**Kick-off: programmable walking toy robot with dart launcher**

Our client, a consumer toy brand, wants a robot for children of eight and up, who should be able to program it, pose it and play target games. We make it under contract, 100,000 a year.

The character art is fixed: an armoured humanoid in black, red and silver, with claws, a lit face, a green visor that lifts, and the launcher over its right shoulder.

**What it must do**
- Move at 0.15 m/s or more on hard floors, with legs that visibly step. It must not tip on a surface tilted 8°.
- Raise each arm from hanging to horizontal within 0.8 s. The claws carry at most a 2 g dart. Elbows, wrists and visor are posed by hand and stay put.
- Fire at least four darts without reloading, no more than 2 s apart, landing at least 1.5 m away.
- Play for 0.4 h per charge on a 3.7 V rechargeable supply, charged from 5 V USB.
- Obey the brand's existing 38 kHz infrared remote.

**Limits**
- Pack interior: 400 high, 260 wide, 210 mm deep. Mass: 1.3 kg at most.
- Children will force it. An arm forced by hand must survive, and so must a foot pushed sideways or ahead with 70 N.
- Indoor use, dry, 5 to 35 °C.
- EN 71 and ASTM F963. Darts are at least 57 mm long and strike with less than 2,500 J/m². The battery opens only with a tool, and its screw stays captive.

**Who makes it**
We have the toolroom, moulding, decorating, board assembly and final assembly usual in this trade. Suppliers nearby do stamping, die casting, turning, wire and spring work, extrusion, rubber, blow moulding, textiles and packaging, and stock motors, cells and electronics.

**Design reasoning**

## What the brief loads

I plan for 1.0 kg and size against the 1.3 kg limit. Three cases rule:

- **Foot pushed sideways, 70 N.** The hip is 161 mm up, so it sees 70 × 0.161 = 11.3 N m.
- **Arm held out.** About 100 g centred 65 mm out, plus a 2 g dart at 140 mm, needs 0.067 N m.
- **Dart.** It leaves 326 mm above the floor and falls for 0.26 s, so 1.5 m needs about 6 m/s.

## Stepping without balancing

| Choice | Alternative | Why it loses |
|---|---|---|
| Driven wheels in the feet, passive legs | True walking | Standing on one foot, 40.5 mm off centre, takes 1.3 × 9.81 × 0.0405 = 0.52 N m at the hip, over four times what an arm drive gives |
| Thigh and hidden link as a parallelogram | Thigh and shin in one piece | A 10° swing of the leg would use up the ankle's whole ±10° and leave nothing for uneven floors |
| One air cylinder behind a turning drum | Five cylinders | Five tubes of 16.7 mm in a ring need 45 mm; the pod has 42 inside, and the gears need room too |
| 18350 cell | 18650 cell | It is 65 mm long; the torso's screw tubes leave 55 |

Each foot has a motor, two 28 mm wheels at the heel and two rollers at the toe. Both feet keep running, and driving first one and then the other faster is meant to swing the legs. A rocker in the pelvis sends one thigh back as the other goes forward. The link, 15 mm behind hip and knee, keeps the shin upright. Slots in the thighs stop the swing at ±10°.

Both legs hang on one 6 mm axle. The sideways push bends it to 11,300 / 21.2 = 530 MPa, so the 304 wire must be hard drawn. A 5 mm axle would see 920 MPa.

## One gearbox, four places

Feet and shoulders share a size 130 motor (1 mN m at 4,500 rpm) and three 34:10 stages. I take 88 % a stage.

| Drive | Ratio | Rated | Needed |
|---|---|---|---|
| Foot | 39:1 | 27 mN m, so 1.9 N at each foot | 0.5 N in all to accelerate 1 kg at 0.5 m/s² |
| Shoulder, with a 50:10 stage | 197:1 | 118 mN m, rated at 115 | 67 mN m |
| Launcher cam, four stages | 134:1 | 80 mN m | about 60 mN m greased (estimate) |

A forced arm would strip its gears, so a toothed clutch sits between the last gear and the arm. Its spring presses with about 15 N at 6 mm radius. With ramps near 48° and some friction, it slips at about 0.15 N m. Both arm gears turn on one 3 mm axle carried by the two gearbox lids, which hold the gear centres.

Elbows, wrists and visor turn on moulded pivots with squeezed O-rings for friction.

## Five darts from one piston

The cups are 13 mm across. Five bores on an 11.5 mm radius stand 13.5 mm apart, so neighbouring cups clear by 0.5.

A nylon cam draws the piston back 20 mm against 7 to 11 N and drops it. The stroke displaces 3.0 cm³. The cam shaft also carries a Geneva crank, which turns the drum 72° between shots. Flats on the shaft clock cam, crank and gear, so nobody has to time them. A soft nozzle seals against the drum. A switch that rides on the cam gear ends each shot.

At stall the last gear pair carries 0.16 / 0.0085 = 19 N. It is therefore 4.6 mm wide; the launcher's other stages are 2.5.

## Materials and moulds

At 100,000 a year nearly everything is moulded. Instep covers, soles, upper arm halves and shoulder caps serve both sides of the robot.

| Pieces | Material | Process | What it asks |
|---|---|---|---|
| Body and limb shells, trim, drum | ABS; some sprayed | Injection moulding | Walls near 2 mm, about 1° draft, halves that part through a pivot's axis or square to it |
| Visor, face lens, port windows | PC | Injection moulding | Polished tools; slides for the visor's pivots |
| Gears, gear cases, wheels, hip block, links, piston | Acetal | Injection moulding | Gates on free faces |
| Cam | PA6 | Injection moulding | Runs against the acetal piston |
| Tyres, nozzle, piston cup, dart cup, hose | TPE | Injection moulding | Partings clear of sealing edges |
| Shafts and pins | Stainless 304 | Cut drawn wire | Rolled knurls where pressed, except in the hip block, whose crush ribs grip plain steel; ground flats on the cam shaft |
| Springs | Spring steel | Coiling | Closed ends |
| Dart stem | ABS | Sawn extruded tube | Constant section |
| Five boards | FR4 | Etched, soldered | The main board's sockets reachable with the back open |

Motors, cell, charger, infrared receiver, speaker, switches, connectors, screws, clips and O-rings are bought.

## Current, and wires through moving legs

Five motors at 0.5 A and the speaker at 0.3 A draw 2.8 A. The resettable fuse holds 3 A at room temperature but about a tenth less at 35 °C, so a larger one must be chosen; the cell's plug carries 6 A a pole. The controller stops a stalled motor after 0.3 s.

Each foot's pair of wires passes close to hip, knee and ankle, so its length hardly changes. Plugs on one face of a board differ in their number of ways, except those of the two feet. The final test runs one foot at a time, which shows a swap there.

## Building it, and getting back in

1. Fill and close the gearboxes; build the feet, then shins and thighs round them.
2. Slide the legs on the hip axles, clip them, and cover the clips with the thigh plates.
3. Build each arm from the hand upwards; the forearm's halves trap hand and upper arm, and the shoulder's trap upper arm and clutch.
4. Build the launcher, head and chest.
5. Lay speaker, power board, arms, main board, legs and head in the torso back, add the launcher, and plug in.
6. Close the chest. Fit the cell and its door, then test.

The door hooks under two bridges and has one captive screw. Removing the torso's seven screws frees the chest, which lies beside the back on its lead.

## Against the brief

The model doesn't yet have the stronger knee called for below: it still has the 9 mm knee tube and forks 6.5 mm apart.

| Target | Verdict |
|---|---|
| Pack 400 × 260 × 210 | Met: about 350 × 230 × 186 as it stands |
| 1.3 kg | Planned at 1.0 kg; to be weighed |
| 0.15 m/s | Not shown: 114 rpm on 28 mm wheels is 0.167 m/s at rated load. Driven in turn, the feet would average half of that, 0.084 m/s, so the controller keeps both running, one at most a fifth slower, and swaps them at each step: (0.167 + 0.134) / 2 = 0.150 m/s, and less once the cell is below 3.7 V. The rolling load has to be worked out, as lightly loaded motors run faster. The rocker's spring, preloaded to about 6 N, takes some 0.7 N at each foot to move, but a fifth less voltage on one motor shifts only about 0.4 N: the spring must be softer or the difference larger. Both to be tested |
| Visible steps | Not shown: the feet can pass each other by up to 2 × 50 × sin 10° = 17 mm, but by the estimate above the drive doesn't yet overcome the rocker's spring; once that is changed, the gait is to be tested |
| 8° tilt | About 11° estimated; still to be worked out with both arms held out, and to be tested |
| Arm up in 0.8 s | Met: 90° at 137°/s takes 0.66 s |
| 2 g dart in a claw | The arm drive lifts it; the fixed claw only cradles it, so its hold is to be tested |
| Poses hold | To be tested |
| Forced arm | Clutch slips near 0.15 N m; to be tested |
| Four darts, 2 s apart | Rate met when greased: 1.8 s; about 2.0 s, right at the limit, if the cam runs dry, so a life test must show that the grease lasts. The drum holds five: the parts list has one dart, and four more like it are packed with the robot |
| 1.5 m | 1.8 m at an estimated 7 m/s, without drag; to be tested |
| Dart rules | Length met, 58.6 mm; 0.016 J on the cup's 20 mm² rim is 800 J/m², to be confirmed with the speed |
| 0.4 h | To be tested: play must average under 2.1 A, and everything at rated load lasts only 18 min |
| 3.7 V, USB | Met: the cell gives 3.7 V, and a micro-USB socket on the power board takes 5 V to the charger beside it |
| 38 kHz remote | Receiver on the sensor board, behind the middle port window; range to be tested |
| Programmable by children | Not shown: how a child enters and stores a sequence has to be worked out in the firmware |
| Character art | Claws, lit face, green visor and launcher are drawn; the gunmetal parts need the client's approval |
| EN 71 and ASTM F963 as a whole | To be tested |
| Dry rooms, 5 to 35 °C | To be tested |
| Tool-only door, captive screw | Met: the screw's 2.2 mm thread can't slip back through the door's 1.85 mm hole |
| 70 N at a foot | **Missed at the knee**: 7.8 N m across forks 6.5 mm apart is 1.2 kN, or 53 MPa on the 9 mm tube, and ABS yields near 45. Held by the thigh's outer half and one screw, the tube also bends, at up to 7,800 / 72 = 108 MPa. Before the shin and thigh moulds are cut, tube and forks must be made thicker and the forks set further apart, to stay safely below 45, and the thigh's mouth and the link's pin must grow with them. Bending alone asks for a tube over 12 mm, which leaves the foot's wires no room ahead of it, so their way past the knee has to be worked out too. The push ahead pulls the link with 7.8 N m / 15 mm = 520 N, a mean of 47 MPa through its lower eye. Acetal yields near 65 and the hole's edge sees more, so a larger eye has to be worked out; then the push is to be tested |

Other trade-offs are mine too:

- The launcher's last gear pair is estimated at 30 MPa at its tooth roots under 14 N, of the 32 that acetal bears for long. A stall briefly asks about 40. This stays open: 60 mN m would give only 7 N, so the load over the cam's turn has to be worked out, and the pair widened if it does reach 14 N.
- Arm moves are timed, without encoders, and no mechanical brake holds a raised arm.
- Screw tubes meet the curved shells in sharp corners, where a drop can start cracks; these must be rounded.
- Two notches in each kneecap's parting lean under 2°, so the kneecap moulds have hardened inserts there.

design.py (build123d, millimetres) builds the pieces and their assembly, and ends with product, the parts list, where each made piece names the folder of its shop programs. Part 1 of 5:

FILE: design.py
"""Programmable walking toy robot with a dart launcher over its right shoulder.

Every moulding is built with z along the pull of its mould and y up. Pieces that part front from back have x to the
robot's left and z to the front; pieces that part left from right have x to the rear and z to the robot's left.
Rows give a smooth half body: (y, x0, x1, height, fullness at x0, fullness at x1).
"""
import math
from bisect import bisect
from collections import namedtuple
from functools import cache
from itertools import accumulate

from build123d import *


# ---------------------------------------------------------------- mouldings in general
WALL, DRAFT, PIN_DRAFT = 2, 1, 0.6
CORNER, SHUT_OFF = 1, 3.5  # radius of the inside corners between walls; lean of a window's edge where steel shuts on steel
FAR = 45  # further from a parting than any skin
TRIM_GAP, TRIM = 0.2, 1.6  # armour stands this far off its shell, and is this thick
SPIGOT = 1.2  # a screw boss enters its mate by this much
TAB, TAB_SCREW = 1.3, 12  # half the gap between two bosses that clamp the tab of a piece of armour, and the screw's length
GLUE_GAP, GRIP, KNURL = 0.06, 0.05, 3.5  # play of a glued peg; interference of steel in acetal; length of the knurl that is rolled under each hub
Screw = namedtuple("Screw", "d length head pilot clear boss spigot well tube floor")
BIG = Screw(2.6, 8, 4.9, 2.05, 2.9, 5.8, 4.4, 5.6, 8.6, 1.8)
SMALL = Screw(2.2, 6.5, 4.2, 1.75, 2.5, 5, 3.8, 4.8, 7.6, 1.5)
Spring = namedtuple("Spring", "outer wire coils free")
ANKLE_COIL, ROCKER_COIL, CLUTCH_COIL, PISTON_COIL = Spring(8, 0.9, 4.5, 17.5), Spring(8, 0.7, 4.5, 18.5), Spring(8.8, 1, 6, 19.3), Spring(9, 0.7, 21, 82)
BOARD, WASHER = 1.6, 0.8
CORD = 1.5  # of every O-ring

# ---------------------------------------------------------------- axes
LEG_X, THIGH_X = 40.5, 35.5  # the partings of shin and foot, and of the thigh
ANKLE_Z, KNEE_Z, THIGH_LENGTH = 42, 111.5, 50
STRIDE, HIP_SWING, ANKLE_SWING = 8, 10, 10  # the right thigh stands forward and the left one back by STRIDE
HIP_Z = KNEE_Z + THIGH_LENGTH * math.cos(math.radians(STRIDE))
LINK_OFFSET = 15  # the link lies this far behind hip and knee
SHOULDER_Z, SHOULDER_X, SHOULDER_SWING = 256, 64.5, 90
SPLAY, UPPER_ARM = 18, 47
ELBOW_BEND, ELBOW_SWING = 34, 60
WRIST, WRIST_TILT = (-2.2, -61.7), 18
EAR_Z, VISOR_SWING = 306, 70
LAUNCHER = (-52.5, 315, -37.5)  # its axis, and the parting of its pod

# ---------------------------------------------------------------- gears and gearbox
MODULE, SHIFT, BACKLASH = 0.5, 0.3, 0.1
PINION, GEAR, ARM_GEAR = 10, 34, 50
CENTRES, ARM_CENTRES = MODULE * (PINION + GEAR) / 2, MODULE * (PINION + ARM_GEAR) / 2
FACE, LEAVES, STAGE, PINION_LENGTH = 2.5, 3.4, 3, 3.6  # widths of a wheel and its pinion; step from wheel to wheel
SHAFT, RUNNING, GEAR_PAD = 2, 2.15, 4.6
MOTOR_D, MOTOR_FLATS, MOTOR_LENGTH, MOTOR_CAP, MOTOR_SHAFT, MOTOR_TABS = 20.1, 15.1, 25, 5, 9, 6.6  # size 130
MOTOR_BOSS, MOTOR_NOSE, MOTOR_TAIL_D, MOTOR_TAIL = 6.1, 1.6, 10, 2.3  # its two bosses: across and high
MOTOR_X, FIRST_GEAR = 3 * CENTRES, 8.5
BOX = [(-9.3, -9.3, 9), (40.9, -10.5, 3), (40.9, 10.5, 3), (-9.3, 9.3, 9)]  # the room for the gears
BOX_WALL, BOX_FLOOR, BOX_SPLIT, BOX_ROOF = 1.5, -3.6, 2.6, 9.3
BOX_SCREWS, BOX_SCREW_LENGTH, GEAR_PIN = [(16.5, -10.2), (16.5, 10.2)], 13, 12
BOX_TOP, OUTPUT_FOOT, OUTPUT_SHAFT = BOX_ROOF + BOX_WALL, BOX_FLOOR - 1, 19.2

# ---------------------------------------------------------------- foot
FOOT = ((1.5, -73, 56, 34, 3, 4), (6, -74, 57, 35.3, 3, 4.2), (14, -68, 56.5, 33.6, 3, 4.3), (21, -55, 55, 31, 2.9, 4.4), (27, -38, 52.5, 28, 2.9, 4.4),
        (31, -27.5, 48.5, 25.7, 3.2, 4.2), (34, -24, 39, 24, 3.2, 3.2), (38, -22.8, 26.9, 23, 2.9, 2.8), (44, -22, 22.5, 22.4, 2.8, 2.8), (52, -19, 19, 18, 2.7, 2.7), (56, -14, 14, 12, 2.5, 2.5))
FOOT_SCREWS = [(-58, 9.5), (-29, 12.5), (25, 33)]
FOOT_PANEL = [(-46, 4.5, 1), (-6, 4.5, 1), (-10, 14.5, 1), (-39, 14.5, 1)]
TOE_BLOCK = [(0, 1.5), (11.5, 1.8), (11.5, 9), (6.5, 15), (0, 15.2)]  # (z, y)
INSTEP, INSTEP_SCREW = [(-42, 32), (-41, 19.5), (-24, 16.5), (-12, 18), (-4, 29), (-9, 46.5), (-30, 46.5)], (-23, 24.5)
INSTEP_FACET = [(-37, 21.5), (-25, 19), (-16, 22), (-16.5, 32), (-20.5, 33), (-28, 26.5)]
WHEEL_D, RIM_D, TYRE_STRETCH, WHEEL_WIDTH, WHEEL_IN, WHEEL_X = 28, 24, 0.6, 6, 16, 35
ROLLER_D, ROLLER_WIDTH, ROLLER_IN, ROLLER_X = 14, 7, 9, -43
AXLE_LENGTH, ROLLER_PIN, BOX_TILT, BOX_SHIFT = 52, 40, 10, 4.7
SOLE, SOLE_Z, SOLE_TABS = (-55.8, 48.8, 24.5), (1.2, 2.7), (-35, 16)  # front, rear, half width
PIVOT = 9  # the tubes that ankle and knee turn on
CENTRING_D, CENTRING_LENGTH, ANKLE_SPRING_Z, TONGUE = ANKLE_COIL.outer, 14, 67, 2

# ---------------------------------------------------------------- leg
SHIN = ((29, -30.5, 29, 28.7, 3.2, 3.2), (42, -30.5, 29, 29, 3.2, 3.2), (52, -28.5, 28, 28.3, 3, 3), (55, -25.5, 26, 25.5, 2.8, 2.8), (58, -22.5, 23.5, 22.7, 2.6, 2.6),
        (63, -21, 23.5, 22.7, 2.5, 2.5), (74, -21.5, 28, 26.5, 2.3, 2.4), (86, -22, 31, 30.2, 2.1, 2.4), (94, -21.5, 28, 27.5, 2.1, 2.4), (99, -20, 23, 23, 2.2, 2.6))
CUFF_EDGE, CUFF_TAB = [(-40, 42.5), (-27, 41.5), (-7, 34), (7, 34), (25, 43), (40, 43)], (7.5, 38)
CUFF_TONGUE = [(0, 36), (6, 36), (8.4, 44), (5.5, 53), (0, 53.2)]  # (z, y)
ANKLE_DISC, KNEECAP_SCREW, CALF_SCREW = (16, 30.8), (-9, 86), (20, 80)
FORK_GAP, FORK, FORK_GUSSETS, LINK_THICK, PIN = 2, 4.5, (-1.5, 15), 3, 3
THIGH_SIDES = ((-60, -8, 14, 22, 10), (-57, -13, 20, 25, 12.5), (-50, -18, 24, 26.3, 15.8), (-45, -20.3, 24.8, 25, 17.5), (-40, -21.9, 25, 20.8, 19.8), (-35, -23, 25, 19.5, 22.5), (-26, -24, 25.5, 18.5, 25.7), (-21.5, -24, 25.5, 17.5, 26),
               (-17, -23.5, 25.3, 16.5, 19.5), (-12, -23, 25, 15.3, 17.5), (0, -20.5, 24.6, 13, 17), (5, -19, 23.7, 12.3, 16.2), (10, -14.5, 19.5, 11.3, 13.8), (13, -10, 11.5, 9, 7.5), (14.8, -5, 5, 4.5, 2.8))  # y, front, rear, outer and inner height
THIGH_OUT = tuple((y, front, rear, out, 2.7, 3) for y, front, rear, out, _ in THIGH_SIDES)
THIGH_IN = tuple((y, front, rear, inner, 4.6 if y > -20 else 3.2, 3) for y, front, rear, _, inner in THIGH_SIDES)
THIGH_SCREWS, THIGH_PLATE_SEAT = [(-8, -14), (-9, -36)], 19.2
THIGH_PLATE, THIGH_PLATE_SCREW = ((-41.5, -24, 12, 23.6, 5), (-36, -25.5, 14, 24.3, 5), (-24, -27, 16, 27.3, 7), (-19, -27, 16, 27, 7), (-12, -15, 15, 25.6, 5), (5, -11, 11, 18, 3), (8, -9, 9, 15.5, 2.5)), (0, -25)  # y, x0, x1, height, bevel
KNEECAP = ((-12, [(0, 76), (15, 79), (25.8, 87), (25.8, 114), (24.5, 123), (12, 124), (0, 124)]), (10, [(0, 76.6), (14.6, 79.6), (25.2, 87.4), (25.2, 113), (23.5, 122), (11.6, 123), (0, 123)]),
           (25, [(0, 77.8), (13, 81), (21.5, 88), (21, 99), (17.5, 105.5), (11, 113.3), (0, 113.4)]), (30.5, [(0, 80), (8.5, 82.4), (16.5, 89.5), (17, 98.5), (14.5, 103), (9.5, 109.5), (0, 109.6)]),
           (33, [(0, 82.6), (6.5, 84.2), (13, 90.3), (13.5, 97.6), (11.8, 101.4), (7.5, 105.5), (0, 105.6)]))
KNEECAP_FACET = [(0, 83.4), (4.5, 84.6), (8.5, 92), (9, 101), (0, 101.2)]
KNEECAP_INNER = [(-28, 120), (-22.5, 114.5), (-18, 110), (-18, 130), (-28, 130)]
KNEECAP_SIDE = [(40, 70), (40, 114), (20, 113.6), (10, 116, 6), (1, 122, 7), (-11, 114, 8), (-7, 101, 5), (9, 99.5, 4), (15, 92), (17, 70)]  # (z, y)

# ---------------------------------------------------------------- hips
HIP_AXLE, HIP_BLOCK, HIP_TUBE, LINK_AXLE, LINK_POINT, LINK_EYE = 6, 17.5, 9.6, 87, 1.5, 4.7  # both axles bear 70 N at a foot, sideways or ahead
HIP_FACE, HIP_PIN_LENGTH, HIP_PIN_POINT, CLIP = 48.9, 103, 0.5, (5, 11, 0.7)  # the thigh's outer boss; groove, outside and thickness of a DIN 6799 clip
CRUSH_RIBS = 6, 0.5  # in each bore of the hip block: how many, and their radius
WIRE_WINDOW = 6, 3.2  # in the thigh, wide enough for a plug: from where it runs back to the link's axle, and its half height
ROCKER_OFFSET, ROCKER_ARM, ROCKER_TAIL, ROCKER_BALL, ROCKER_POST = 11, 21.3, 21, 4, 3.6
ROCK = math.degrees(math.asin(ROCKER_OFFSET * math.tan(math.radians(STRIDE)) / ROCKER_ARM))

# ---------------------------------------------------------------- torso
TORSO = ((166, 33, 27, 3, 27, 3), (177, 38.5, 28, 3, 28, 3), (180, 41, 28.3, 3, 28, 3), (185, 41.2, 28.5, 3, 28, 3), (188, 39.7, 28.6, 3, 28, 3), (191, 40.4, 28.8, 3, 28.2, 3), (195, 40, 29, 2.9, 28.5, 3),
         (197.5, 36, 29.2, 2.8, 28.7, 3), (206, 35.5, 30.5, 2.7, 30, 3.3), (219, 47.5, 33.5, 2.7, 33, 4.2), (230, 50.5, 35, 2.9, 35, 4.5), (250, 50.5, 35.5, 3, 35.5, 4.5), (263, 50.3, 29.5, 3.2, 34.5, 4.5),
         (270, 49.3, 23.5, 3.3, 31.5, 4.5), (277, 46, 16, 3.4, 25, 4.5), (281, 38, 10, 3, 15, 4), (282, 32, 7, 3, 9, 3))  # y, half width, front height and fullness, back height and fullness
TORSO_FRONT = tuple((y, -half, half, high, n, n) for y, half, high, n, _, _ in TORSO)
TORSO_BACK = tuple((y, -half, half, high, n, n) for y, half, _, _, high, n in TORSO)
TORSO_SECTIONS = 44
CROTCH = (146, 14.5, 17), (149, 17.2, 20), (159, 17.9, 22), (166, 18.5, 23), (172, 21.2, 23.3), (181, 23, 23.5)  # y, half width, height
CROTCH_FRONT, CROTCH_BACK = (tuple((y, -half, half, high + more, n, n) for y, half, high in CROTCH) for more, n in ((0, 4), (2.2, 5)))
TORSO_EDGE = [(0, 168.6), (7.4, 168.7), (10, 171.6), (21, 172.4), (29, 175.5), (36, 177.6), (60, 179), (60, 295), (36, 295), (30, 282), (22, 274.5), (11, 268.6), (0, 268.5)]  # belt's edge and neck's saddle
TORSO_SCREWS = [(x * s, y) for x, y in ((19.3, 267.5), (32, 212), (32, 186)) for s in (1, -1)] + [(0, 151.3)]
RIB_CAGE = [(0, 169.6), (6.8, 169.7), (6.8, 196), (10.8, 201.2), (18.9, 200.8), (28, 210.2), (29, 219), (22, 218), (10, 209), (7, 212.5), (0, 213)]
COLLAR_PAD = [(30, 271.8, 1), (36, 270.4, 1), (44.5, 272.3, 1), (41, 277.3, 2), (32.5, 278.3, 1)]
CHEST_PLATE = [(0, 241.3), (5, 241.3), (7.7, 243.9), (11, 243.9), (14.5, 227.4), (27.7, 223.5), (33, 226.5), (39.3, 225), (44, 226), (54, 241), (54, 262), (46.8, 270.4), (35, 268.2), (28.2, 269.4), (25.2, 266.2),
               (24.2, 258.5), (22.4, 258.5), (22, 264.5), (9, 265.2), (5, 261), (0, 261)]
CHEST_SIDE = 15.7  # how far in front of the parting the chest plate ends
PECTORAL = [(12.8, 244), (15.7, 229), (27.5, 225.6), (40, 233), (45, 241), (44.5, 256), (40, 263), (33, 265), (27, 262), (26, 256.5), (20, 256.5), (14, 259)]
BREASTBONE = [(0, 242.3), (4.6, 242.3), (8, 247), (9.5, 255), (19, 262.7), (9.6, 263.6), (5.5, 259.6), (0, 259.6)]
CHEST_SCREWS, DIMPLE, DIMPLE_D = [(34, 235), (-34, 235)], (36, 249.5), 12
PORT_Z, PORT_PITCH, PORT_D, PORT_SEAT = 250, 18, 10, 28.6
PORTS = [(k * PORT_PITCH, PORT_Z) for k in (-1, 0, 1)]
EMBLEM, EMBLEM_D, EMBLEM_SEAT, EMBLEM_SCREW = (0, 229.7), 18, 34.2, 28
BUTTON, BUTTON_D, BUTTON_SEAT, BUTTON_GAP, TACT_TRAVEL = (0, 204.7), 11.5, 27.5, 0.3, 0.25
BELLY_INSERT, BELLY_PEGS, PEG = [(7.4, 185), (18, 187.3), (22.5, 187), (34.3, 196), (34.3, 206.4), (29, 209.4, 2), (19.3, 199.9), (11.3, 200.3), (7.8, 195.6)], [(13, 193), (27, 199.5)], 3
BELLY_FACET = [(21, 189), (32.3, 197.5), (32.3, 204.8), (29, 207.5), (21, 199.5)]
COLLAR_D, COLLAR_IN, COLLAR_OUT, COLLAR_FLANGE, ARM_STOP = 22, 47.8, 50.9, 28, 4  # the shoulder's bearing
NECK, NECK_FLANGE = 8, (11, 264.3, 266.3)
ARM_BOX_X, ARM_BOX_UP, ARM_BOX_RIBS, SHOULDER_AXLE = 29.9, 6, (0.5, 35), 93
ARM_BOX_BACK = math.sqrt(ARM_CENTRES ** 2 - ARM_BOX_UP ** 2)
BAY, BAY_FLOOR, BAY_TOP = (24.5, 184, 216), -4.2, -33
DOOR_TOP, DOOR_LUG, DOOR_SCREW, DOOR_SCREW_LENGTH, DOOR_WAIST = 219.4, (16, 22, 2.8), (0, 179.5), 7.5, (1.6, 2.2)  # a lug: from, to and its reach under the bridge; the screw's waist: across and long
DOOR = [(0, 175.8), (4, 175.8), (8, 182.8), (25.6, 182.8, 2), (25.6, DOOR_TOP, 2), (0, DOOR_TOP)]
CELL_D, CELL_LENGTH, CELL_AT, CELL_SADDLE, CELL_TAPE = 18.5, 39, (0, 205.5, -22.5), 12, (30, 10, 1.8)  # size 18350 with its protection; the foam is squeezed by 30 %
SPEAKER, SPEAKER_D, SPEAKER_SEAT = (0, 234), 28, -31.2
YOKE_SCREWS, YOKE_POST, YOKE_WIRES = [(30, 271), (-30, 271), (-31, 240)], 8, (-6, 263.5)
HOSE_D, HOSE_IN, HOSE_BENDS, HOSE_LEAN, HOSE_RUN = 4.2, 2.2, (5.5, 14.5), 40, 11.5

# ---------------------------------------------------------------- boards: centre, size, height of the underside, screws
MAIN_BOARD, MAIN_SIZE, MAIN_Z, MAIN_SCREWS = (0, 213), (52, 50), 2.6, [(x, y) for x in (-22.5, 22.5) for y in (-22, 0)]  # in the back, with its sockets towards the chest
BUTTON_BOARD, BUTTON_SIZE, BUTTON_Z, BUTTON_SCREWS = (0, 207), (30, 18), 21, [(-11.5, -2.3), (11.5, -2.3)]
SENSOR_BOARD, SENSOR_SIZE, SENSOR_Z, SENSOR_SCREWS = (0, 247.5), (50, 20), 25.3, [(-9.5, -6.5), (9.5, -6.5)]
POWER_BOARD, POWER_SIZE, POWER_Z, POWER_SCREWS = (0, 250.5), (44, 20), -22.6, [(-18.5, -3), (18.5, -3)]
LAMP_BOARD, LAMP_SIZE, LAMP_Z, LAMP_SCREWS = (0, 301.5), (22, 35), 13.4, [(0, -14), (0, 14)]
SLIDE_SWITCH, USB_SOCKET, CHARGER, SWITCH_TRAVEL, SWITCH_PITCH, SWITCH_HOLE = (7, 3.5), (-8, 3.5), (-16, 5), 4, 4.7, 1.6  # on the power board, which faces the rear
Series = namedtuple("Series", "pitch end wide socket plug")
PH, XH = Series(2, 1.95, 4.5, 6, 8), Series(2.5, 2.45, 5.75, 7, 9.8)  # keyed plugs of JST; heights of the socket and of the plug in it
CELL_SOCKET = 4, (0, -21.5)  # XH, two contacts to a pole; it stands on the main board and reaches through the floor of the bay
# The PH sockets stand on the undersides: (ways, place). On each board only those of the two feet are alike.
MAIN_SOCKETS = {"left foot": (2, (-16.5, -21.5)), "right foot": (2, (16.5, -21.5)), "lamp": (3, (-20.6, 21)), "arms": (4, (6.8, 21)), "launcher": (5, (19, 21)), "sensor": (6, (-18, 14)), "power": (7, (-7.4, 21))}
SENSOR_SOCKETS, BUTTON_SOCKETS = {"sensor board": (6, (0, -6.5)), "button": (2, (-18, -6.5))}, {"button board": (2, (0, 5.5))}
POWER_SOCKETS, LAMP_SOCKETS = {"power board": (7, (-7.4, -4)), "speaker": (2, (9, -4))}, {"lamp board": (2, (0, -7.5))}

# ---------------------------------------------------------------- arm
BALL = ((51.2, -24.5, 15, 18.5, 2.4), (54, -27.3, 16.3, 21.5, 2.4), (60, -27.8, 20, 24, 2.4), (70, -25.5, 21, 24.5, 2.4), (80, -20, 17.5, 21, 2.3), (86, -12.5, 13, 14.5, 2.2), (88.7, -6, 7, 7.5, 2.1), (89.3, -3, 3.5, 3.8, 2))  # x, y0, y1, height, n
BALL_PANEL = [(54.6, 1.5), (54.6, -16.6), (63.4, -13.5), (71, 1.5)]
CAP = ((49, 19, 13.5, 2.6), (55, 25, 22.5, 2.7), (62, 27.3, 27, 2.7), (74, 27, 25.7, 2.6), (83, 23, 20.7, 2.6), (89, 17, 16.3, 2.6), (92, 9, 8, 2.4))  # x, half depth, height, n
CAP_BASE, CAP_EDGE, CAP_SCREW = 2.5, [(51.4, 6.8), (55.4, 3.4), (65.6, 3.6), (75, 5.7), (80, 5.7), (85, 3), (88, 3.6), (96, 4.4)], (80, 0)
CRATER, CRATER_R = (70, 22.5, 28.2), 9.5  # centre of the ball that leaves it: x, forward, height
SCOOP, SCOOP_R, CAP_LIP = (92.5, 62.3, 5), 40, [(82, 0), (82, 11.3), (96, 13), (96, 0)]  # the same for the scoop in the rim; the lip at the outer end (x, z)
LIP_ENDS, LIP_LEAN = [(80, 14.6), (90, 24.6), (99, 24.6)], 12  # (x, y): the lip's two ends stand square to the dome
CAP_MOUTH = 20.5, 16.2, 2.67  # half depth, height and n of the arch at the inner end, which leaves a land there
HUB_D, HUB_FLANGE, ARM_GEAR_X, ARM_FACE, SPINDLE, CLUTCH_TEETH, CLUTCH_SPRING = 16, (53.8, 55.8, 11), 41.3, 3, 21, 8, 15
ARM_HALF, ARM_DEPTH, ARM_TOP, ARM_SCREW, ARM_PEGS, BARREL, FIN, TRUNNION, RING_X = 10, 10, 35.6, 28.5, [(0, 18), (0, -5.2)], 11.5, (2.2, 15), 6, 13.3
ELBOW_KNUCKLE = [(0, 2), (-11.3, 2), (-11.3, 8.5), (-9, 11), (0, 11)]
FOREARM = tuple((*row, 3.2, 3.2) for row in ((-72, -18, 17, 16), (-50, -18.8, 19.3, 17.3), (-41, -19.2, 20.8, 18), (-28, -21.8, 23.3, 19.5), (-16, -23.4, 24.6, 19.5), (-1.5, -22.3, 23.2, 16.5), (4, -19, 21, 14.5), (9, -15.5, 17, 11), (11.5, -13, 13.5, 7)))
FOREARM_SCREWS, FOREARM_PANEL, ELBOW_MOUTH = [(1, -31), (1, -46)], [(-14, -17), (-9, -51), (12, -55), (17, -17)], 23
WRISTBAND = tuple((*row, 3.2, 3.2) for row in ((0, -18.5, 19, 18), (2.5, -21, 21.3, 19.8), (8, -22.6, 21.3, 20.3), (14, -24.2, 20.7, 20.6), (22, -26, 19.6, 20.8)))
WRISTBAND_EDGE = [(-30, -3), (30, -3), (30, 21), (19, 19.6), (13, 15), (2, 9.8), (-12, 8.5), (-17, 13), (-30, 14)]
HAND = tuple((*row, 3.5, 3.5) for row in ((-26, -0.5, 16.5, 16.6), (-21, -2.5, 17.6, 17.5), (-17, -7, 18, 18), (-13.5, -14.5, 17.8, 17.5), (-9, -17.5, 17.3, 17), (-4.5, -18, 16, 16), (-0.4, -14, 14, 13)))
HAND_FACET, HAND_PAD = [(-13, -4.5), (-9, -11), (3, -14), (12, -20), (12, -3.5)], (12.6, 20, -18, -5)
HAND_SLOTS = (14.2, (15.4, -16), (13.4, -7.5)), (16.2, (12.2, -16), (10.4, -8.5))  # x of the upper wall; (z, y) at the two ends of the ledge below
HAND_SCREW, FINGER_PINS, FINGER_PIN_LENGTH, THUMB_KEY = (0, -7.5), [(7, -17.3), (7.3, -22.8)], 32, (-11.3, -11, 3.2)  # two pins set each finger, an oblong key the thumb
WRIST_D, WRIST_RING, WRIST_BEARING, WRIST_FLANGE = 14.3, 12, 4.4, 18
FINGER = [(10.5, -13.8, 2.5), (12.5, -22, 2), (12.6, -29, 2), (9.5, -39.5, 3), (2, -47.3, 3), (-15, -49.3, 2.5), (-18.7, -45.8, 2.5), (-15, -41.3, 2.5), (-4.5, -39.3, 1), (1, -32, 1), (2, -22, 2), (3.3, -13.8, 2.5)]
SHORT_FINGER = [*FINGER[:3], (10, -38.5, 3), (3.5, -45.5, 3), (-10, -47.5, 2.5), (-13.5, -44, 2.5), (-10, -39.7, 2.5), (-3, -38, 1), *FINGER[-3:]]
FINGER_THICK, KNUCKLES = 6.9, [((6.3, -31.5), -8), ((3, -38.8), -32), ((-3, -43.5), -75)]
THUMB = [(-6.5, -7.8, 2), (-6.5, -14.5, 2), (-15, -14.8, 1), (-15.5, -23, 2), (-13.3, -27, 2), (-9.3, -32.5, 3), (-14.5, -37.5, 3), (-21.5, -32.3, 3), (-25.3, -24, 4), (-25.2, -12, 4), (-21.5, -7.3, 3)]
THUMB_THICK, THUMB_Z, THUMB_JOINTS = 9, 1, [((-20.3, -17), 0), ((-20.4, -23.7), 10), ((-17.8, -29), 35)]

# ---------------------------------------------------------------- head
HELMET = ((269.3, 9, 23, 12, 2.6), (274, 14.5, 26.5, 16, 2.5), (283, 22.3, 27.5, 21.5, 2.4), (295, 26.2, 27.5, 27, 2.4), (311, 26.4, 28.5, 29, 2.4), (324, 23.3, 25.5, 26, 2.3), (333, 17.5, 18.5, 19, 2.2), (337.3, 10, 11, 11, 2.1), (338.6, 4.5, 5, 5, 2))
HELMET_FRONT = tuple((y, -half, half, high, n, n) for y, half, high, _, n in HELMET)
HELMET_BACK = tuple((y, -half, half, high, n, n) for y, half, _, high, n in HELMET)
HELMET_SCREWS = [(0, 329), (12, 280), (-12, 280)]
FACE_WINDOW = [(0, 293.6), (5.5, 293.6, 2), (9.9, 290.4, 1), (16, 291.2, 1), (18, 301), (18.5, 312, 1), (12.9, 314, 1), (6.9, 310.7, 3), (0, 310.6)]
LENS = [(0, 283.2), (4, 283.3), (8, 288), (17.5, 289), (19.6, 301), (19.6, 313.5), (13, 316.5), (5, 320.4), (0, 320.5)]
MUZZLE = ((1, [(0, 269.6), (8.6, 269.7), (16.6, 277), (15.4, 288.2), (8.2, 295.4), (0, 295.5)]), (17, [(0, 269.9), (8.4, 270), (16.2, 277.2), (15, 288), (8, 295), (0, 295.1)]),
          (29, [(0, 270.2), (7.5, 270.3), (10, 273.2), (9.8, 285), (6, 293.3), (0, 293.4)]), (31.5, [(0, 271), (6.6, 271.1), (8, 273.4), (7.8, 284.6), (4.6, 290), (0, 290.1)]))
MUZZLE_ROOM = ((15, [(0, 271.9), (6.8, 272), (12, 278), (10.5, 287), (5, 290), (0, 290.1)]), (28.8, [(0, 272.5), (5.8, 272.6), (7.6, 274.2), (7.4, 284.5), (4, 289), (0, 289.1)]))
MOUTHPIECE, MOUTH_PEGS, MOUTH_SLOTS = [(-5.5, 273, 0.8), (5.5, 273, 0.8), (5.5, 287.4, 4.6), (-5.5, 287.4, 4.6)], [(0, 275.5), (0, 280.5)], (278.2, 280.5, 282.8)
CREST, VENTS, VENT = [(0, 325), (8, 325.5, 3), (10.3, 331, 4), (8, 345), (0, 345.2)], [(13.3, 323.5), (12.8, 319)], (9, 2.6)
VISOR = [(29.4, 3), (28.9, 14), (28.2, 22), (25.5, 30), (20, 36.3), (11, 41.6), (0, 43.6)]  # half width, radius
VISOR_THICK, VISOR_EDGES, VISOR_LOBE = 1.5, (15.5, 24.5), 7.7  # the edges lean so far forward and back
VISOR_SEAT, VISOR_LEAD = (27.9, 29), 20  # the seat of its O-ring, from and to; from there a lead-in opens at this angle
EAR_D, EAR_PAD, EAR_IN, EAR_OUT, EAR_END = 21.5, 26.7, 30.1, 32.5, 20.6
EAR_GROOVE = 4, 22.4, 24.2  # across, from and to: the helmet's halves close round this neck of the cap's stem
EAR_STOP, EAR_KEY = (2.5, 5.7), (2, 8.5, 10.3)  # from and to where the visor's edges meet their stop; half width and radii of the cap's key

# ---------------------------------------------------------------- launcher
POD_R, POD_FRONT, POD_REAR, SHROUD = 23, 26, -66, (42, 185, 322)
YOKE = [(-53, 295), (-43, 279.5), (-24, 279.5), (-14, 272), (14, 272), (24, 279.5), (33, 279.5), (33, 284), (26.5, 291.5), (20, 287), (12, 281.5), (-12, 281.5), (-20, 287), (-33.5, 305)]
YOKE_BACK, YOKE_DEPTH, POD_SCREWS = [YOKE[0], YOKE[1], (-41, 259), (33, 259), (37, 271), *YOKE[7:]], (13, -8), [(-38, 285.5), (26.5, 285)]
YOKE_MOUTH = [(-38, 311), (-56, 299.6)]  # the yoke's room runs on into the tube
YOKE_RECESS, YOKE_RIB = [(-39.5, 292), (-34.5, 297.5), (-30, 289)], [(-43.5, 288.5), (-27, 281.5), (-23.5, 283.5), (-41.5, 290.8)]
SPINE, SPINE_DEPTH = [(-51.5, 297), (-42, 280), (-37.5, 233, 3), (-24.5, 233, 3), (-24.5, 289), (-39, 306)], -17  # a box that takes the pod's pitch down the back to a third screw
MUZZLE_R, MUZZLE_FRONT, DRUM_R, DRUM_FRONT, DRUM_REAR, STAR = 19.7, 50, 17.1, 48, 20, 3
BORES, BORE_CIRCLE, BORE_D, TUBE_D, AIR_HOLE, FIRING = 5, 11.5, 4.2, 10.3, 2.4, 74
CAM_ANGLE, MOTOR_ANGLE, POSTS, KEY_ANGLE, WIRE_ANGLE = 171, 296, [(16, 20), (16, 228)], 45, 345
BULKHEAD, CYLINDER_D, CYLINDER_END, GEAR_PLATE, STROKE = 13, 13.8, -16, -41, 20
PISTON_FRONT, PISTON_HEAD, PISTON_SPRING_Z, PISTON_REAR, PISTON_FINGER = 12, 8, 6, -20, 2.6
LIP_D, LIP, STUD, BARB, NOZZLE_D, NOZZLE_BORE, NOZZLE_SQUEEZE, SLEEVE_TOP = 14.5, 0.65, 3.8, 0.45, 4.8, 3.2, 0.5, 19.6
CAM_R, CAM_WALL, CAM_RAMP, CAM_EASE, INDEX_AT, INDEX_PIN, LOCK_R = 7.5, 2.6, (25, 325), 0.15, 160, 2, 4.3  # degrees of the cam's turn; the ramp begins steeper and ends flatter by CAM_EASE
CAM_FLAT, CRANK_FLAT = 0.75, 0.55  # from the cam shaft's axis
LAUNCH_GEAR, LAUNCH_STAGE, CYCLE_SWITCH_ANGLE, LOBE, THROW, SNAIL = -43.9, 3.1, 48, 4, 0.85, (60, 335)  # the snail begins to rise, and drops, at these angles of the cam
CAM_FACE, CAM_LEAVES, CAM_WEB, SNAIL_HEIGHT = 4.6, 5.5, 2, 5.3  # the last stage is wider than the others: 14 N at its teeth are 30 MPa at their roots
MICROSWITCH, PLUNGER_X, PLUNGER_PROUD, PLUNGER_TRAVEL = (13.3, 6.5, 5.3), -1.5, 2.4, 2.1
DART_D, DART_WALL, DART_STEM, DART_BORE, CUP_D = 4, 0.5, 54, 218, 13
# ---------------------------------------------------------------- shaping tools
ADD, CUT, KEEP = Mode.ADD, Mode.SUBTRACT, Mode.INTERSECT
BASE = Align.CENTER, Align.CENTER, Align.MIN


def sin(degrees):
    return math.sin(math.radians(degrees))


def cos(degrees):
    return math.cos(math.radians(degrees))


def tan(degrees):
    return math.tan(math.radians(degrees))


def polar(radius, degrees, centre=(0, 0)):
    return centre[0] + radius * cos(degrees), centre[1] + radius * sin(degrees)


def both_sides(points):
    """A symmetric outline from its right-hand half."""
    return [*points, *((-p[0], *p[1:]) for p in reversed(points) if p[0])]


def flipped(points):
    return [(-p[0], *p[1:]) for p in reversed(points)]


def oblong(x0, x1, y0, y1, radius=0):
    return [(x0, y0, radius), (x1, y0, radius), (x1, y1, radius), (x0, y1, radius)]


def outline(points, z=0, inset=0):
    """A closed wire through corners (x, y) or (x, y, radius), moved inward by inset."""
    turn = math.copysign(1, sum(a[0] * b[1] - a[1] * b[0] for a, b in zip(points, [*points[1:], points[0]])))
    corners = []
    for k, p in enumerate(points):
        here, last, after = (Vector(q[0], q[1], z) for q in (p, points[k - 1], points[(k + 1) % len(points)]))
        come, go = (here - last).normalized(), (after - here).normalized()
        here += Vector(-come.Y - go.Y, come.X + go.X) * (turn * inset / (1 + come.dot(go)))
        if len(p) < 3 or not p[2]:
            corners.append([here])
            continue
        bend = math.acos(come.dot(go))
        radius = max(p[2] - inset * math.copysign(1, turn * come.cross(go).Z), 0.15)
        leg = radius * math.tan(bend / 2)
        corners.append([here - come * leg, here + (go - come).normalized() * (radius / math.cos(bend / 2) - radius), here + go * leg])
    edges = []
    for corner, after in zip(corners, [*corners[1:], corners[0]]):
        edges += [Edge.make_three_point_arc(*corner)] if len(corner) > 1 else []
        edges.append(Edge.make_line(corner[-1], after[0]))
    return Wire(edges)


def stack(points, *levels):
    """A solid through one outline at several levels (z, inset)."""
    return Solid.make_loft([outline(points, z, inset) for z, inset in levels], ruled=True)


def block(points, z0, z1, draft=DRAFT, inset=0):
    """The outline at z0, narrowing by draft on its way to z1."""
    if not draft:
        return Solid.extrude(Face(outline(points, z0, inset)), (0, 0, z1 - z0))
    return stack(points, (z0, inset), (z1, inset + abs(z1 - z0) * tan(draft)))


def pocket(points, mouth, floor, draft=DRAFT, inset=0, radius=CORNER):
    """A cored room of this outline, whose walls meet its floor and each other in a radius."""
    turns = [(b[0] - a[0]) * (c[1] - b[1]) - (b[1] - a[1]) * (c[0] - b[0]) for a, b, c in zip([points[-1], *points], points, [*points[1:], points[0]])]
    way, least = sum(a[0] * b[1] - a[1] * b[0] for a, b in zip(points, [*points[1:], points[0]])), inset + abs(floor - mouth) * tan(draft) + radius + 0.2
    room = block([(*p[:2], max([least, *p[2:]])) if turn * way > 0 else p for p, turn in zip(points, turns)], mouth, floor, draft, inset)
    return room.fillet(radius, room.edges().group_by(Axis.Z)[-(floor > mouth)])


def post(at, d, z0, z1, draft=-PIN_DRAFT):
    """A round post or core pin: d across at z0, thickening towards z1 unless the draft says otherwise."""
    base = Plane((at[0], at[1], z0), x_dir=(cos(20), sin(20), 0), z_dir=(0, 0, z1 - z0))
    if not draft:
        return Solid.make_cylinder(d / 2, abs(z1 - z0), base)
    return Solid.make_cone(d / 2, d / 2 - abs(z1 - z0) * tan(draft), abs(z1 - z0), base)


def rib(x0, x1, y0, y1, z0, z1):
    """A rib with these sizes at its crest z0, thickening towards its root z1."""
    return block(oblong(x0, x1, y0, y1), z0, z1, -PIN_DRAFT)


def turned(profile, at=(0, 0)):
    """A solid of revolution about z from corners (radius, z)."""
    face = Face(Plane.XZ * outline(profile))
    return Pos(at[0], at[1]) * Rot(0, 0, 20) * Solid.revolve(face, 360, Axis.Z)


def lying(profile, start, way, side):
    """Half a solid of revolution, from corners (radius, distance), whose axis lies in the parting."""
    at = Plane((start[0], start[1], 0), x_dir=(way[0], way[1], 0), z_dir=(0, 0, 1))
    return at * Solid.revolve(Face(outline([(s, r * side) for r, s in profile])), 180, Axis.X)


def rod(d, s0, s1):
    """The profile of a plain cylinder."""
    return [(0, s0), (d / 2, s0), (d / 2, s1), (0, s1)]


def across(points, x0, x1):
    """An outline (z, y) drawn out along x."""
    return Solid.extrude(Face(Plane((x0, 0, 0), x_dir=(0, 0, 1), z_dir=(-1, 0, 0)) * outline(points)), (x1 - x0, 0, 0))


def upright(points, y0, y1):
    """An outline (x, z) drawn out along y."""
    return Solid.extrude(Face(Plane.XZ.offset(-y0) * outline(points)), (0, y1 - y0, 0))


def faceted(levels, wall=0):
    """A symmetric body through half outlines at several heights; with wall, the room inside it."""
    last = len(levels) - 1
    return Solid.make_loft([outline(both_sides(points), z - wall * (1 if k == last else 0.5), wall * (0.4 if k == last else 1)) for k, (z, points) in enumerate(levels)], ruled=True)


def traced(rows, count=240):
    """The rows on smooth curves that never overshoot them, in small steps."""
    steps = [math.hypot(b[0] - a[0], max(abs(b[i] - a[i]) for i in (1, 2))) for a, b in zip(rows, rows[1:])]
    rates = [[(v - u) / h for u, v in zip(a, b)] for a, b, h in zip(rows, rows[1:], steps)]
    slopes = [rates[0], *([2 * p * q / (p + q) if p * q > 0 else 0 for p, q in zip(a, b)] for a, b in zip(rates, rates[1:])), rates[-1]]
    out, k, passed = [], 0, 0
    for i in range(count + 1):
        while k < len(steps) - 1 and i * sum(steps) / count > passed + steps[k]:
            k, passed = k + 1, passed + steps[k]
        h = steps[k]
        t = (i * sum(steps) / count - passed) / h
        out.append([(1 + 2 * t) * (1 - t) ** 2 * a + t * (1 - t) ** 2 * h * p + t * t * (3 - 2 * t) * b + t * t * (t - 1) * h * q for a, b, p, q in zip(rows[k], rows[k + 1], slopes[k], slopes[k + 1])])
    return out


def between(table, column, value):
    k = min(max(bisect([row[column] for row in table], value), 1), len(table) - 1)
    a, b = table[k - 1], table[k]
    t = min(max((value - a[column]) / (b[column] - a[column]), 0), 1)
    return [u + (v - u) * t for u, v in zip(a, b)]


def moved_in(table, wall):
    """The traced rows of the surface that lies one wall further in (or out, if it is negative)."""
    first, last, way, out = table[0][0] + wall, table[-1][0] - wall, math.copysign(1, wall), []
    for k in range(121):
        y = first + (last - first) * (1 - cos(1.5 * k)) / 2
        ball = [(between(table, 0, y + wall * sin(a)), abs(wall) * cos(a)) for a in range(-90, 91, 10) if table[0][0] - 0.01 < y + wall * sin(a) < table[-1][0] + 0.01]
        x0, x1, high = (s * way * min(s * way * row[i] - reach for row, reach in ball) for i, s in ((1, -1), (2, 1), (3, 1)))
        out.append([y, x0, x1, high, *between(table, 0, y)[4:]])
    return out


def arch(y, x0, x1, high, n0, n1, side, sunk, lean, tilt):
    """Half a section at y, from x0 to x1 on the parting. n0, n1: how full its two shoulders are (2 an ellipse, 5 nearly square)."""
    half, fine = (x1 - x0) / 2, []
    lean = min(lean * high, 0.5 * half)
    for k in range(181):
        power = 2 / (n1 if k < 90 else n0)
        rise = sin(k) ** power if 0 < k < 180 else 0
        fine.append(((x0 + x1) / 2 + (half - lean * rise) * math.copysign(abs(cos(k)) ** power, cos(k)), (high + sunk) * rise - sunk))
    fine = [(*p, run) for p, run in zip(fine, accumulate((math.dist(a, b) for a, b in zip(fine, fine[1:])), initial=0))]
    step = fine[-1][2] / 12
    points = [Vector(x, y + tilt * z, side * z) for x, z, _ in (between(fine, 2, k * step) for k in range(13))]
    ways = [Vector(-lean, way * tilt * high, way * side * high).normalized() * step for way in (1, -1)]
    return Wire([Edge.make_spline(points, ways, parameters=list(range(13)), scale=False), Edge.make_line(points[-1], points[0])])


@cache
def shell(rows, side, wall=0, sunk=None, count=22):
    """A smooth half body on one side of z = 0 through rows (y, x0, x1, height, n0, n1), drafted all round.
    With wall: the room inside it, which reaches 0.5 past the parting, or a skin outside it."""
    table = moved_in(traced(rows), wall) if wall else traced(rows)
    runs = accumulate((math.hypot(b[0] - a[0], max(abs(b[i] - a[i]) for i in (1, 2, 3))) for a, b in zip(table, table[1:])), initial=0)
    table = [(*row, run) for row, run in zip(table, runs)]
    picked = [between(table, 6, k * table[-1][6] / (count - 1)) for k in range(count)]
    wires = []
    for k, row in enumerate(picked):
        a, b = picked[max(k - 1, 0)], picked[min(k + 1, count - 1)]
        steep = min(math.hypot(1, max(abs(b[1] - a[1]), abs(b[2] - a[2])) / (b[0] - a[0])), 3)
        tilt = tan(DRAFT) * (1 - 2 * (row[0] - table[0][0]) / (table[-1][0] - table[0][0]))
        wires.append(arch(*row[:6], side, (0.5 if wall > 0 else 0) if sunk is None else sunk, tan(2 * DRAFT) * steep, tilt))
    return Solid.make_loft(wires)


def height(rows, at):
    """How far the skin stands off the parting at its lowest, within 2 of a place."""
    table, heights = traced(rows), []
    for dx, dy in ((2, 0), (-2, 0), (0, 2), (0, -2)):
        _, x0, x1, high, n0, n1 = between(table, 0, at[1] + dy)
        off = (at[0] + dx - (x0 + x1) / 2) / ((x1 - x0) / 2 - tan(2 * DRAFT) * high)
        heights.append(high * max(1 - abs(off) ** (n1 if off > 0 else n0), 0) ** (1 / (n1 if off > 0 else n0)))
    return round(min(heights), 1)


# ---------------------------------------------------------------- screwed joints between halves
def columns(spots, side, threaded, screw=BIG, gap=0):
    """The bosses of the threaded half, or the tubes of the other; gap leaves room for a tab between them."""
    return [post(at, screw.boss if threaded else screw.tube, side * gap, side * FAR) for at in spots]


def spigots(spots, side, threaded, screw=BIG):
    """The ends of the bosses, which reach past the parting and locate the other half."""
    return [post(at, screw.spigot, -side * SPIGOT, side * 0.5, 0) for at in spots if threaded]


def seat(screw=BIG):
    """Where the screw's head bears, measured into the half with the well."""
    return SPIGOT + 0.1 + screw.floor


def pilot(at, mouth, end, screw=SMALL):
    """The cored hole that a screw cuts its thread in."""
    return post(at, screw.pilot + 0.07, mouth + math.copysign(0.5, mouth - end), end, PIN_DRAFT)


def screw_holes(spots, side, threaded, rows=None, screw=BIG, deep=8):
    """Pilot holes, cored as far as the skin allows, or wells with their floors."""
    if threaded:
        return [pilot(at, -side * SPIGOT, side * (min(height(rows, at) - WALL, 18) if rows else deep), screw) for at in spots]
    floor, recess, mouth = seat(screw), SPIGOT + 0.1, screw.spigot / 2 + 0.1
    profile = [(0, recess - 1.5), (mouth + 0.3, recess - 1.5), (mouth, recess - 0.9), (mouth, recess), (screw.clear / 2, recess), (screw.clear / 2, floor), (screw.well / 2, floor), (screw.well / 2 + (FAR - floor) * tan(PIN_DRAFT), FAR), (0, FAR)]
    return [turned([(r, side * z) for r, z in profile], at) for at in spots]


def trim_seat(rows, at):
    """Where the head of a screw that holds armour bears inside the shell."""
    return height(rows, at) - 7


def socket_holes(at, side, seat_z):
    """The recess for the boss of a piece of armour, and the hole for its screw."""
    floor, wide = seat_z + SMALL.floor, SMALL.boss / 2 + 0.15
    return turned([(r, side * z) for r, z in ((0, seat_z - 1), (SMALL.clear / 2, seat_z - 1), (SMALL.clear / 2, floor), (wide, floor), (wide + (FAR - floor) * tan(PIN_DRAFT), FAR), (0, FAR))], at)


def cheeks(at, side, z=0):
    """The ribs on one side of a centring spring: two that its ends bear on, and one that keeps it in its window."""
    end = CENTRING_LENGTH / 2
    ends = [block(oblong(at[0] + s * end, at[0] + s * (end + 1.4), at[1] - 4, at[1] + 4), z + side * (TONGUE + 0.3), side * FAR, -PIN_DRAFT) for s in (1, -1)]
    return [*ends, rib(at[0] - end - 0.7, at[0] + end + 0.7, at[1] - 0.6, at[1] + 0.6, z + side * (CENTRING_D / 2 + 0.2), side * FAR)]


def mirrored(shape, plane=Plane.YZ):
    with BuildPart() as part:
        add(shape.mirror(plane))
    return part.part


# ---------------------------------------------------------------- gears, shafts and the gearbox that feet and shoulders share; teeth and bores are greased
def involute(teeth, shift):
    """The outline of a spur gear with a pressure angle of 20 degrees, one tooth on +x."""
    pitch = MODULE * teeth / 2
    base, tip, root = pitch * cos(20), pitch + MODULE * (1 + shift), pitch - MODULE * (1.25 - shift)
    roll = lambda r: math.degrees(math.sqrt(max(r * r / (base * base) - 1, 0)) - math.acos(min(base / r, 1)))
    half = lambda r: math.degrees((MODULE * (math.pi / 2 + 2 * shift * tan(20)) - BACKLASH / 2) / (2 * pitch)) + roll(pitch) - roll(r)
    radii, edges = (root, (max(root, base) + tip) / 2, tip), []
    for k in range(teeth):
        up, down = ([polar(r, 360 * k / teeth + s * half(r)) for r in radii[::-s]] for s in (-1, 1))
        edges += [Edge.make_three_point_arc(*up), Edge.make_line(up[-1], down[0]), Edge.make_three_point_arc(*down), Edge.make_line(down[-1], polar(root, 360 * (k + 1) / teeth - half(root)))]
    return Face(Wire(edges))


def meshing(turn, teeth, other, towards):
    """How a gear of other teeth stands, if it lies in the direction towards from one that is turned by turn."""
    return towards + 180 + 180 / other - (turn - towards) * teeth / other


def bore(d, z0, z1):
    """A bore with a lead-in at both ends."""
    return turned([(0, z0 - 0.1), (d / 2 + 0.3, z0 - 0.1), (d / 2, z0 + 0.3), (d / 2, z1 - 0.3), (d / 2 + 0.3, z1 + 0.1), (0, z1 + 0.1)])


def cored(d, z0, z1):
    """A long bore with lead-ins: d across at z0, and widening towards z1 as its core pin's draft asks."""
    way, r0, r1 = math.copysign(1, z1 - z0), d / 2, d / 2 + abs(z1 - z0) * tan(PIN_DRAFT)
    return turned([(0, z0 - 0.1 * way), (r0 + 0.3, z0 - 0.1 * way), (r0, z0 + 0.3 * way), (r1, z1 - 0.3 * way), (r1 + 0.3, z1 + 0.1 * way), (0, z1 + 0.1 * way)])


def make_pinion():
    with BuildPart() as pinion:
        extrude(involute(PINION, SHIFT), PINION_LENGTH)
        add(bore(SHAFT - GRIP, 0, PINION_LENGTH), mode=CUT)
    return pinion.part


def wheel_and_pinion(leaves):
    with BuildPart() as gear:
        extrude(involute(GEAR, -SHIFT), FACE)
        extrude(Pos(0, 0, FACE) * involute(PINION, SHIFT), leaves)
        add(bore(RUNNING, 0, FACE + leaves), mode=CUT)
    return gear.part


def make_step_gear():
    return wheel_and_pinion(LEAVES)


def make_long_step_gear():
    return wheel_and_pinion(CAM_LEAVES)


def make_output_gear():
    with BuildPart() as gear:
        extrude(involute(GEAR, -SHIFT), FACE)
        Cylinder(2.8, FACE + LEAVES, align=BASE)
        add(bore(SHAFT - GRIP, 0, FACE + LEAVES), mode=CUT)
    return gear.part


def steel_rod(d, length, point=0.3):
    with BuildPart() as shaft:
        Cylinder(d / 2, length, align=BASE)
        chamfer(shaft.edges().filter_by(GeomType.CIRCLE), point)
    return shaft.part


def make_gear_pin():
    return steel_rod(SHAFT, GEAR_PIN)


def make_wheel_axle():
    return steel_rod(SHAFT, AXLE_LENGTH)


def make_roller_pin():
    return steel_rod(SHAFT, ROLLER_PIN)


def make_output_shaft():
    return steel_rod(SHAFT, OUTPUT_SHAFT)


OUTPUT_HUB = FIRST_GEAR - 2 * STAGE - (FACE + LEAVES) / 2
WHEEL_AXLE_KNURLS = [AXLE_LENGTH / 2 + z for z in (-WHEEL_IN - WHEEL_WIDTH / 2, BOX_SHIFT + OUTPUT_HUB, WHEEL_IN + WHEEL_WIDTH / 2)]  # their middles
ROLLER_PIN_KNURLS = [ROLLER_PIN / 2 + s * (ROLLER_IN + ROLLER_WIDTH / 2) for s in (-1, 1)]
OUTPUT_SHAFT_KNURLS = [OUTPUT_HUB - OUTPUT_FOOT, OUTPUT_SHAFT - PINION_LENGTH / 2]
SHOULDER_AXLE_KNURLS = [SHOULDER_AXLE / 2 + ARM_BOX_X + (BOX_SPLIT + BOX_TOP) / 2]


def motor_pocket(grow=0):
    return oblong(MOTOR_X - MOTOR_FLATS / 2 - grow, MOTOR_X + MOTOR_FLATS / 2 + grow, -MOTOR_D / 2 - grow, MOTOR_D / 2 + grow, 4 + grow)


def gear_room(bottom, core=block):
    return core(BOX, BOX_SPLIT, bottom, PIN_DRAFT, -0.1) - [post(at, 4.6, BOX_SPLIT, 1.1 * bottom, -DRAFT) for at in BOX_SCREWS]

def make_gear_case():
    with BuildPart() as case:
        add(block(BOX, BOX_SPLIT, BOX_FLOOR - BOX_WALL, PIN_DRAFT, -BOX_WALL - 0.1))
        add(block(motor_pocket(0.25 + BOX_WALL - 0.1), -1, -MOTOR_LENGTH - BOX_WALL, PIN_DRAFT))  # the motor's cup
        add([post(at, 5, BOX_SPLIT, BOX_FLOOR - BOX_WALL, DRAFT) for at in BOX_SCREWS])
        add(gear_room(BOX_FLOOR), mode=CUT)
        for k in (1, 2):  # pads under the step gears
            top = FIRST_GEAR - (2 - k) * STAGE - FACE - LEAVES - 0.2
            add(post((k * CENTRES, 0), GEAR_PAD, top, BOX_FLOOR - 0.5))
            add(post((k * CENTRES, 0), SHAFT + 0.05, top + 1, -3.7 + 1.4 * (k - 1), 0), mode=CUT)
        add(block(motor_pocket(0.25), BOX_FLOOR + 0.5, -MOTOR_LENGTH, PIN_DRAFT), mode=CUT)
        with BuildSketch(Plane.XY.offset(-MOTOR_LENGTH + 0.5)):
            with Locations((MOTOR_X, 0)):
                Circle(MOTOR_TAIL_D / 2 + 0.05)
                SlotOverall(2 * MOTOR_TABS + 4, 3, rotation=90)  # for the terminals
        extrude(amount=-3, mode=CUT)
        add([post(at, SMALL.clear, -6, 3, PIN_DRAFT) for at in BOX_SCREWS] + [post((0, 0), RUNNING, 5, -10, 0)], mode=CUT)
    return case.part


def box_lid(lug=None, eye=0):
    """With lug: the place of the eye that carries the shoulders' axle, which is pressed into the left one."""
    with BuildPart() as lid:
        add(block(BOX, BOX_SPLIT, BOX_TOP, PIN_DRAFT, -BOX_WALL - 0.1))
        add([post(at, 5, BOX_SPLIT, BOX_TOP, DRAFT) for at in BOX_SCREWS])
        if lug:
            add(post(lug, PIN + 3.8, BOX_SPLIT, BOX_TOP, DRAFT))
            add(Pos(*lug) * bore(eye, BOX_SPLIT, BOX_TOP), mode=CUT)
        add(gear_room(BOX_ROOF, pocket), mode=CUT)
        add([post((MOTOR_X + 3, s * 6.8), 2.6, MOTOR_NOSE + 0.02, BOX_ROOF + 0.5) for s in (1, -1)])  # hold collar and motor down
        for k, off in ((0, -0.65), (1, -0.65), (2, 0)):  # pads over the gears, clear of the next wheel
            add(post((k * CENTRES + off, 0), 5.1, FIRST_GEAR - (2 - k) * STAGE + 0.2, BOX_ROOF + 0.5))
        add([post((k * CENTRES, 0), SHAFT + 0.05, 0, 7.1 + 1.4 * k, 0) for k in (1, 2)] + [post((0, 0), SHAFT + 0.1 if lug else RUNNING, 0, 12, 0)], mode=CUT)
        add([pilot(at, BOX_SPLIT, BOX_ROOF) for at in BOX_SCREWS], mode=CUT)
    return lid.part


def make_gear_lid():
    return box_lid()


def make_left_arm_lid():
    return box_lid((ARM_BOX_UP, -ARM_BOX_BACK), PIN - GRIP)


def make_right_arm_lid():
    return box_lid((ARM_BOX_UP, ARM_BOX_BACK), PIN + 0.05)


def make_shoulder_axle():
    """Both arm gears turn on it, so the lids fix the centres of the last stage: they open by 0.15 at most, and the contact ratio stays over 1.15."""
    return steel_rod(PIN, SHOULDER_AXLE)


def make_motor_collar():
    """Ties the motor's nose to the pad of the first step gear, and lies against the walls of the case."""
    pad, (end, half, corner) = (2 * CENTRES, 0), BOX[2]
    with BuildPart() as collar:
        add(block([(pad[0] - 3.8, -2.4, 2), (MOTOR_X - 3, 0.3 - half, 3), (end, -half, corner), (end, half, corner), (MOTOR_X - 3, half - 0.3, 3), (pad[0] - 3.8, 2.4, 2)], 0, MOTOR_NOSE, 0))
        add([Pos(*pad) * bore(GEAR_PAD + 0.1, 0, MOTOR_NOSE), Pos(MOTOR_X, 0) * bore(MOTOR_BOSS + 0.05, 0, MOTOR_NOSE)], mode=CUT)
    return collar.part


def make_motor():
    with BuildPart() as motor:
        for less, top, length in ((0, 0, MOTOR_LENGTH - MOTOR_CAP), (1, MOTOR_CAP - MOTOR_LENGTH, MOTOR_CAP)):  # can and end cap
            with BuildSketch(Plane.XY.offset(top)):
                Circle((MOTOR_D - less) / 2)
                Rectangle(MOTOR_FLATS - less, MOTOR_D + 1, mode=KEEP)
            extrude(amount=-length)
        fillet(motor.faces().sort_by(Axis.Z)[-1].edges(), 0.9)
        add([post((0, 0), MOTOR_BOSS, 0, MOTOR_NOSE, 0), post((0, 0), MOTOR_TAIL_D, -MOTOR_LENGTH, -MOTOR_LENGTH - MOTOR_TAIL, 0)])
        add(post((0, 0), SHAFT + 0.04, -2.6, 3, 0), mode=CUT)
        with Locations(*[(0, s * MOTOR_TABS, -MOTOR_LENGTH - 1.5) for s in (1, -1)]):
            Box(2, 0.4, 3)  # terminals
    return motor.part


def make_motor_shaft():
    with BuildPart() as shaft:
        add(post((0, 0), SHAFT, -2.5, MOTOR_SHAFT, 0))
        chamfer(shaft.edges().group_by(Axis.Z)[-1], 0.2)
    return shaft.part


# ---------------------------------------------------------------- foot
BOX_IN_FOOT = Pos(WHEEL_X, WHEEL_D / 2, BOX_SHIFT) * Rot(0, 0, 180 - BOX_TILT)


def sole_outline(inset=0):
    front, rear, half = SOLE
    corners = (front + half * tan(SHUT_OFF) + inset, 10), (rear - half * tan(SHUT_OFF) - inset, 3)
    return [(front + inset, 0), *((x, inset - half, r) for x, r in corners), (rear - inset, 0), *((x, half - inset, r) for x, r in corners[::-1])]


@cache
def foot_half(side):
    """The outer half of the left foot (1), which takes the threads, or its inner half (-1)."""
    outer, cup_end = side > 0, -MOTOR_LENGTH - BOX_WALL - 0.1
    if outer:  # ribs round the gearbox, in its own coordinates
        cradle = [rib(42.8, 44.2, -4, 4, 4, FAR), rib(28, 36, 12.3, 13.7, 4, FAR), rib(28, 36, -13.7, -12.3, 4, FAR), rib(20, 43, -0.7, 0.7, BOX_TOP + 0.1, FAR)]
    else:
        cradle = [rib(22.3, 23.7, -4, 4, -17, -FAR), rib(42.3, 43.7, -4, 4, -17, -FAR), rib(23, 27.5, -0.7, 0.7, cup_end, -FAR), rib(38.5, 43, -0.7, 0.7, cup_end, -FAR)]
    wheel, roller, instep_seat = (WHEEL_X, WHEEL_D / 2), (ROLLER_X, ROLLER_D / 2), trim_seat(FOOT, INSTEP_SCREW)
    with BuildPart() as foot:
        add(shell(FOOT, side, count=30))
        add(shell(FOOT, side, -1.2, count=30) & across([(side * z - side * (z == 0), y) for z, y in TOE_BLOCK], -80, -60))
        if outer:
            add(shell(FOOT, side, -0.7, count=30) & block(FOOT_PANEL, 15, FAR))
        with BuildPart(mode=CUT):
            add(shell(FOOT, side, WALL, count=30))
            add(columns(FOOT_SCREWS, side, outer) + [BOX_IN_FOOT * r for r in cradle], mode=CUT)
            if outer:  # a web from the heel's boss to the wall
                add(post(polar(3, 61, FOOT_SCREWS[-1]), 3.8, 0, FAR), mode=CUT)
            add([post(wheel, 5.5, side * (WHEEL_IN + WHEEL_WIDTH + 0.3), side * FAR), post(roller, 5, side * (ROLLER_IN + ROLLER_WIDTH + 0.3), side * FAR),
                 post((0, ANKLE_Z), PIVOT + 3.6, side * 15, side * FAR), post(INSTEP_SCREW, SMALL.tube + 0.6, side * instep_seat, side * FAR)], mode=CUT)
            add([rib(x - 3, x + 3, 6, 7.3, side * (SOLE[2] - 0.5), side * FAR) for x in SOLE_TABS] + [rib(ROLLER_X - 1.2, ROLLER_X + 1.2, 2, 5.5, side * (SOLE[2] - 0.5), side * FAR)], mode=CUT)
        add(spigots(FOOT_SCREWS, side, outer))
        with BuildSketch():  # the tongue that the ankle's centring spring lies in
            with Locations((0, ANKLE_SPRING_Z - 2.5)):
                RectangleRounded(CENTRING_LENGTH + 7, 20, 1.5)
            with Locations((0, ANKLE_SPRING_Z)):
                Rectangle(CENTRING_LENGTH, CENTRING_D + 1, mode=CUT)
        extrude(amount=side * TONGUE)
        add(upright(sole_outline(), 0, 4.4), mode=CUT)
        add(screw_holes(FOOT_SCREWS, side, outer, FOOT) + [socket_holes(INSTEP_SCREW, side, instep_seat), post((0, ANKLE_Z), PIVOT + 0.55, side * 14, side * FAR)], mode=CUT)
        add([post(wheel, RUNNING, 0, side * (AXLE_LENGTH / 2 + 0.5), 0), post(roller, RUNNING, 0, side * (ROLLER_PIN / 2 + 0.3), 0)], mode=CUT)
        add(block(oblong(11.3, 21.3, 50, 60), -side, side * 7, SHUT_OFF), mode=CUT)  # for the wires
    return foot.part


def make_left_foot_outer():
    return foot_half(1)
